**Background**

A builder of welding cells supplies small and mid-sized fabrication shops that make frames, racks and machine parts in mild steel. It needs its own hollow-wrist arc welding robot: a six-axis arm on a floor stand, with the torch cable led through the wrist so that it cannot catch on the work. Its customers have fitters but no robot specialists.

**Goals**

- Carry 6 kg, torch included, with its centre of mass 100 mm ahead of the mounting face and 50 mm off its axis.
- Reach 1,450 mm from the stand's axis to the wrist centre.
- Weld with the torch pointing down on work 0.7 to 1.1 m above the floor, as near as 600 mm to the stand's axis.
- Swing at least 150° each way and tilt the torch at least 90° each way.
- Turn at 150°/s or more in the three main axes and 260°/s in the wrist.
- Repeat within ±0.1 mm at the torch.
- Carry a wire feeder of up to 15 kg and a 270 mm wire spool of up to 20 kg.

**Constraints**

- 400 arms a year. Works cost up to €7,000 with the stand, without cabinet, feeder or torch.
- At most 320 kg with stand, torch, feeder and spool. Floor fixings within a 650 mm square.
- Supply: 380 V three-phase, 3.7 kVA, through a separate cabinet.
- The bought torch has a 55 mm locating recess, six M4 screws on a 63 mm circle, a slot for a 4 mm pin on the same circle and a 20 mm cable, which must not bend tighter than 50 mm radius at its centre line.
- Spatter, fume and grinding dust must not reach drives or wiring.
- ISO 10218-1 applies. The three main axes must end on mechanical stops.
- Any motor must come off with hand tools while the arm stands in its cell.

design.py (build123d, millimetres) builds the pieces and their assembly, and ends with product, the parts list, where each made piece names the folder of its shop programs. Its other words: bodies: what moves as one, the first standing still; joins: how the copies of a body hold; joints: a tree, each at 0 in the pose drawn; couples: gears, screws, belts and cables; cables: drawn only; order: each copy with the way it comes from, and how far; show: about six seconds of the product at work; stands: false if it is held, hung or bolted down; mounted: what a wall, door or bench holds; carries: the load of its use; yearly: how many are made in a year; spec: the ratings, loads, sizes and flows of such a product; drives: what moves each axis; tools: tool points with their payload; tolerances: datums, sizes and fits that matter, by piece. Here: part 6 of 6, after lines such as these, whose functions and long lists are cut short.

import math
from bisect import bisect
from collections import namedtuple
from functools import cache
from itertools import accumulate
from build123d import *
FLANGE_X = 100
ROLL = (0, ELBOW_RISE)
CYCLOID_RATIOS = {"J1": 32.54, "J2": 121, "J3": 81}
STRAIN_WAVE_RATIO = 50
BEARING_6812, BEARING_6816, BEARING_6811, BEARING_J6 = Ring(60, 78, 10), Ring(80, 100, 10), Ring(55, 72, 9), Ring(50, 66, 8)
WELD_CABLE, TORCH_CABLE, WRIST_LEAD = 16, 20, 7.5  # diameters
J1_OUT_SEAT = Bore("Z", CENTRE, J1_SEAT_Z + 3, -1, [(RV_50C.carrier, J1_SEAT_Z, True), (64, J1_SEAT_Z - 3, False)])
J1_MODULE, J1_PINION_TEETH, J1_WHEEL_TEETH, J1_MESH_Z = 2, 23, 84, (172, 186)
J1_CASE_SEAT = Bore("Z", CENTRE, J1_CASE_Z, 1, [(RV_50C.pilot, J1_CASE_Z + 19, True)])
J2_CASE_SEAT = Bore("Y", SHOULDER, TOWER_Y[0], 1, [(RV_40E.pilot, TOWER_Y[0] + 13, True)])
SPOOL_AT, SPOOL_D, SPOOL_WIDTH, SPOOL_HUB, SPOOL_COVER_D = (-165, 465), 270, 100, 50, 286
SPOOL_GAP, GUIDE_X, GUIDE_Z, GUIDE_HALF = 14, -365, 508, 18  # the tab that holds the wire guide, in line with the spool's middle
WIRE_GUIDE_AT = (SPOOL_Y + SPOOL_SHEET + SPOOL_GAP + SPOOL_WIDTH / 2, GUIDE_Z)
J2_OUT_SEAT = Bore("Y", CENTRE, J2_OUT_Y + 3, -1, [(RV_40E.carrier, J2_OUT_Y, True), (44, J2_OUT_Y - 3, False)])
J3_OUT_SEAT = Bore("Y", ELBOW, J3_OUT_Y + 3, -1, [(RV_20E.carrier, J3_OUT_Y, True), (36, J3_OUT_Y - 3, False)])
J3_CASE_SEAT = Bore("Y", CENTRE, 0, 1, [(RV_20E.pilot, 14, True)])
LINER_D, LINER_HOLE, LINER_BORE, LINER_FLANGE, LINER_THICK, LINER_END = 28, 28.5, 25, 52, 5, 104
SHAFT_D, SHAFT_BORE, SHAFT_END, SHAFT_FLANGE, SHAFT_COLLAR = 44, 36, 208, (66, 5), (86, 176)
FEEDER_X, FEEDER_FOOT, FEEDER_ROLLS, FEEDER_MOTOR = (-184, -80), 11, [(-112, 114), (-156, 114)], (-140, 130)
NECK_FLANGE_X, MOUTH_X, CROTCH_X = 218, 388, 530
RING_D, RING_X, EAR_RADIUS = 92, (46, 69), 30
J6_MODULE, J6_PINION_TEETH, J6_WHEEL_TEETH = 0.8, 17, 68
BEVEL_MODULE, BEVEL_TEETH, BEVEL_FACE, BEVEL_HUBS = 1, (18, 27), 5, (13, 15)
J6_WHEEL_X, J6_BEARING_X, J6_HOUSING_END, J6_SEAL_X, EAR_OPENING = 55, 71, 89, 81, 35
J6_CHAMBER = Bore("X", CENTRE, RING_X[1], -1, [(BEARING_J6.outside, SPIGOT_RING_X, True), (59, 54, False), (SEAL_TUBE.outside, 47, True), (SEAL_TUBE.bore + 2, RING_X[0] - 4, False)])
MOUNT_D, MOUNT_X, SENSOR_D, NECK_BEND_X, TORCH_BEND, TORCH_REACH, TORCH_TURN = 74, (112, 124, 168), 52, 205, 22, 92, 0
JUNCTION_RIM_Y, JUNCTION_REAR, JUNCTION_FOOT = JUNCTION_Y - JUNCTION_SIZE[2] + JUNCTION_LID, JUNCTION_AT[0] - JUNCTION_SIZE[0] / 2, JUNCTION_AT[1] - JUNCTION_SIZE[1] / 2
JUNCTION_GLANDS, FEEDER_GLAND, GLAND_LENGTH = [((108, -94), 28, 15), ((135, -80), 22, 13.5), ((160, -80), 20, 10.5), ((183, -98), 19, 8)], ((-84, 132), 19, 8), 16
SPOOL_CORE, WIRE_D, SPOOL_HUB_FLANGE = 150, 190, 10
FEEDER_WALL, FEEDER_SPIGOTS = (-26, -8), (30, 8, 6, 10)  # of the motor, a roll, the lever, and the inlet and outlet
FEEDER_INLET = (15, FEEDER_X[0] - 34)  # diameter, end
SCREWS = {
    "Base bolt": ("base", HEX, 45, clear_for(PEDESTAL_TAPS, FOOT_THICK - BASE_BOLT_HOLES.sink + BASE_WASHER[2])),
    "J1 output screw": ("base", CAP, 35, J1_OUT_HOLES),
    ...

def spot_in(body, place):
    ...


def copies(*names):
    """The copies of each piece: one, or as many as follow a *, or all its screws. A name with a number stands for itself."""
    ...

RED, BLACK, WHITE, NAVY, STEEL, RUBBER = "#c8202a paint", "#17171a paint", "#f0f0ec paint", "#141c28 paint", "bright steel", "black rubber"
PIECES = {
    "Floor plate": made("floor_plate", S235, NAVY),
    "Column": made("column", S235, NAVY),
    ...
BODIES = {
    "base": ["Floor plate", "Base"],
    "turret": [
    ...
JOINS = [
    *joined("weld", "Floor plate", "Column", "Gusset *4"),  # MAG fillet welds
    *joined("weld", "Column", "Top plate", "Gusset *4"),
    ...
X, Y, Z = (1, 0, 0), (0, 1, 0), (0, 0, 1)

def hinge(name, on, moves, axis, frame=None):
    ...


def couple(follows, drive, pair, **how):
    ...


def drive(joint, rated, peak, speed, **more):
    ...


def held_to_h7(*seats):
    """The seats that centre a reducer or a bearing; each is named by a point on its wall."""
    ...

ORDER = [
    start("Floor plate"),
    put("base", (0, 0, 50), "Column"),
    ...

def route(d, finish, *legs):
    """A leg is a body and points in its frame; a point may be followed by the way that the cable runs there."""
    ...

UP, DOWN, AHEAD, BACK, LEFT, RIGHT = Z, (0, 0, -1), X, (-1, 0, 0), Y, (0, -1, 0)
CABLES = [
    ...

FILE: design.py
    route(8, RUBBER, ("elbow", (JUNCTION_REAR - GLAND_LENGTH, *FEEDER_GLAND[0], *BACK), (-20, -74, 138), (FEEDER_MOTOR[0] + 38, FEEDER_WALL[0] - 35, FEEDER_MOTOR[1] + 16, *BACK))),
    # torch cable, on the roll axis; its bow is the length that it takes at J5 = -130
    route(
        TORCH_CABLE, RUBBER, ("elbow", (FEEDER_X[1] + 36, *ROLL, *AHEAD), (LINER_END, *ROLL, *AHEAD)),
        ("forearm", (SHAFT_END, 0, 0, *AHEAD), (MOUTH_X, 0, 15), (464, 0, 29), (540, 0, 12), (625, 0, -10)), ("wrist", (RING_X[0], 0, 0, *AHEAD)), ("flange", (MOUNT_X[1], 0, 0, *AHEAD)),
    ),
    # the wire, and its conduit: the loop behind the spool pays out when the arm reaches down
    route(1.2, "copper", ("turret", (SPOOL_AT[0] - 28, WIRE_GUIDE_AT[0], SPOOL_AT[1] + WIRE_D / 2 - 4), (GUIDE_X + 56, WIRE_GUIDE_AT[0], GUIDE_Z + 10), (GUIDE_X + 16, *WIRE_GUIDE_AT, *BACK))),
    route(
        7, RUBBER, ("turret", (GUIDE_X - 30, *WIRE_GUIDE_AT, *BACK), (-500, *WIRE_GUIDE_AT, *BACK), (-605, 35, GUIDE_Z, *RIGHT), (-500, -70, GUIDE_Z, *AHEAD), (-290, -36, 510), (-88, 12, 526), (64, 20, 576), (199, 20, 692)),
        ("elbow", (-319, 0, -114), (-355, 0, -14), (-311, 0, 99), (FEEDER_INLET[1], *ROLL, *AHEAD)),
    ),
]

product = {
    "name": "Six-axis hollow-wrist arc welding robot arm, 6 kg, 1450 mm",
    "yearly": 400,
    "pieces": PIECES,
    "bodies": {body: copies(*names, *(name for name, screw in SCREWS.items() if screw[0] == body)) for body, names in BODIES.items()},
    "joins": JOINS,
    "joints": [
        hinge("J1", "base", "turret", Z),
        hinge("J2", "turret", "lower arm", Y),
        hinge("J3", "lower arm", "elbow", Y),
        hinge("J4", "elbow", "forearm", X),
        hinge("J5", "forearm", "wrist", Y),
        hinge("J6", "wrist", "flange", X),
        *[hinge(body, on, body, axis) for on, axis, bodies in (
            ("turret", Z, ("J1 wheel", "J1 rotor")), ("turret", Y, ("J2 rotor",)), ("elbow", Y, ("J3 rotor",)), ("elbow", X, ("J4 input", "J4 rotor")),
            ("forearm", Y, ("J5 input", "J5 rotor", "J6 rotor")), ("wrist", X, ("J6 layshaft",)), ("wrist", Y, ("J6 input",)),
        ) for body in bodies],
    ],
    "couples": [
        couple("J1 wheel", "J1", ("J1 reducer centre gear", "J1 reducer carrier"), ratio=-CYCLOID_RATIOS["J1"], unit=True),
        couple("J1 rotor", "J1 wheel", ("J1 pinion", "J1 reducer centre gear"), ratio=-J1_WHEEL_TEETH / J1_PINION_TEETH),
        couple("J2 rotor", "J2", ("J2 reducer input gear", "J2 reducer carrier"), ratio=CYCLOID_RATIOS["J2"], unit=True),
        couple("J3 rotor", "J3", ("J3 reducer input gear", "J3 reducer carrier"), ratio=-CYCLOID_RATIOS["J3"], unit=True),
        couple("J4 input", "J4", ("J4 reducer input shaft", "J4 reducer output"), ratio=-STRAIN_WAVE_RATIO, unit=True),
        couple("J4 rotor", "J4 input", ("J4 motor pulley", "J4 reducer pulley"), belt="J4 belt-1"),
        couple("J5 input", "J5", ("J5 reducer input shaft", "J5 reducer output"), ratio=-STRAIN_WAVE_RATIO, unit=True),
        couple("J5 rotor", "J5 input", ("J5 motor pulley", "J5 reducer pulley"), belt="J5 belt-1"),
        couple("J6 layshaft", "J6", ("Lay pinion", "J6 wheel"), ratio=-J6_WHEEL_TEETH / J6_PINION_TEETH),
        couple("J6 input", "J6 layshaft", ("Bevel pinion", "Bevel wheel"), ratio=BEVEL_TEETH[1] / BEVEL_TEETH[0]),
        couple("J6 rotor", "J6 input", ("J6 motor pulley", "J6 input pulley"), belt="J6 belt-1"),  # J5's motion adds to this one, and the controller takes it out
    ],
    # Rated torque: the motor's times the ratio and the efficiency, or the reducer's rating where that is less.
    # The drives limit their motors' current to the peak: J6's loads the front bearing of its layshaft to two thirds of its static rating. Full speed takes up to 4100 rpm.
    "drives": [drive("J1", 428, 1225, 177), drive("J2", 412, 1029, 174), drive("J3", 167, 412, 296), drive("J4", 39, 98, 294), drive("J5", 17, 39, 294), drive("J6", 6, 9, 427, **{"with": "J5"})],
    "tools": [{"on": "Tool flange-1", "at": spot_in("flange", (FLANGE_X, 0, 0)), "payload_kg": 6}],
    "carries": [{"on": ["Feeder body-1"], "newtons": 150}, {"on": ["Spool hub-1"], "newtons": 200}],
    "tolerances": {
        "Turret": held_to_h7(J1_CASE_SEAT, J2_CASE_SEAT), "Elbow housing": held_to_h7(J3_CASE_SEAT), "Base": held_to_h7(J1_OUT_SEAT), "Lower arm": held_to_h7(J2_OUT_SEAT, J3_OUT_SEAT),
        "Wrist body": held_to_h7(J6_CHAMBER), "J6 housing": {"features": [{"at": [J6_BEARING_X + 1, BEARING_J6.outside / 2, 0], "size": "H7"}]},
    },
    "cables": CABLES,
    "order": ORDER,
    "show": [
        {"move": {"J2": -28, "J3": 4, "J4": -40, "J5": 40}, "seconds": 1},
        {"move": {"J1": 55, "J4": -110, "J5": 75, "J6": 120}, "seconds": 1.2},
        {"move": {"J2": -4, "J3": 12}, "seconds": 0.6},
        {"move": {"J1": 12, "J4": -70, "J6": -105}, "seconds": 2, "steady": True},
        {"move": {"J1": 0, "J2": 0, "J3": 0, "J4": 0, "J5": 0, "J6": 0}, "seconds": 1.2},
    ],
    "stands": False,
    "mounted": ["Floor plate-1"],
    "spec": {"grams": 285000, "volts": 380, "watts": 3700, "mates": [["Tool flange-1", "PCD 63"]]},
}
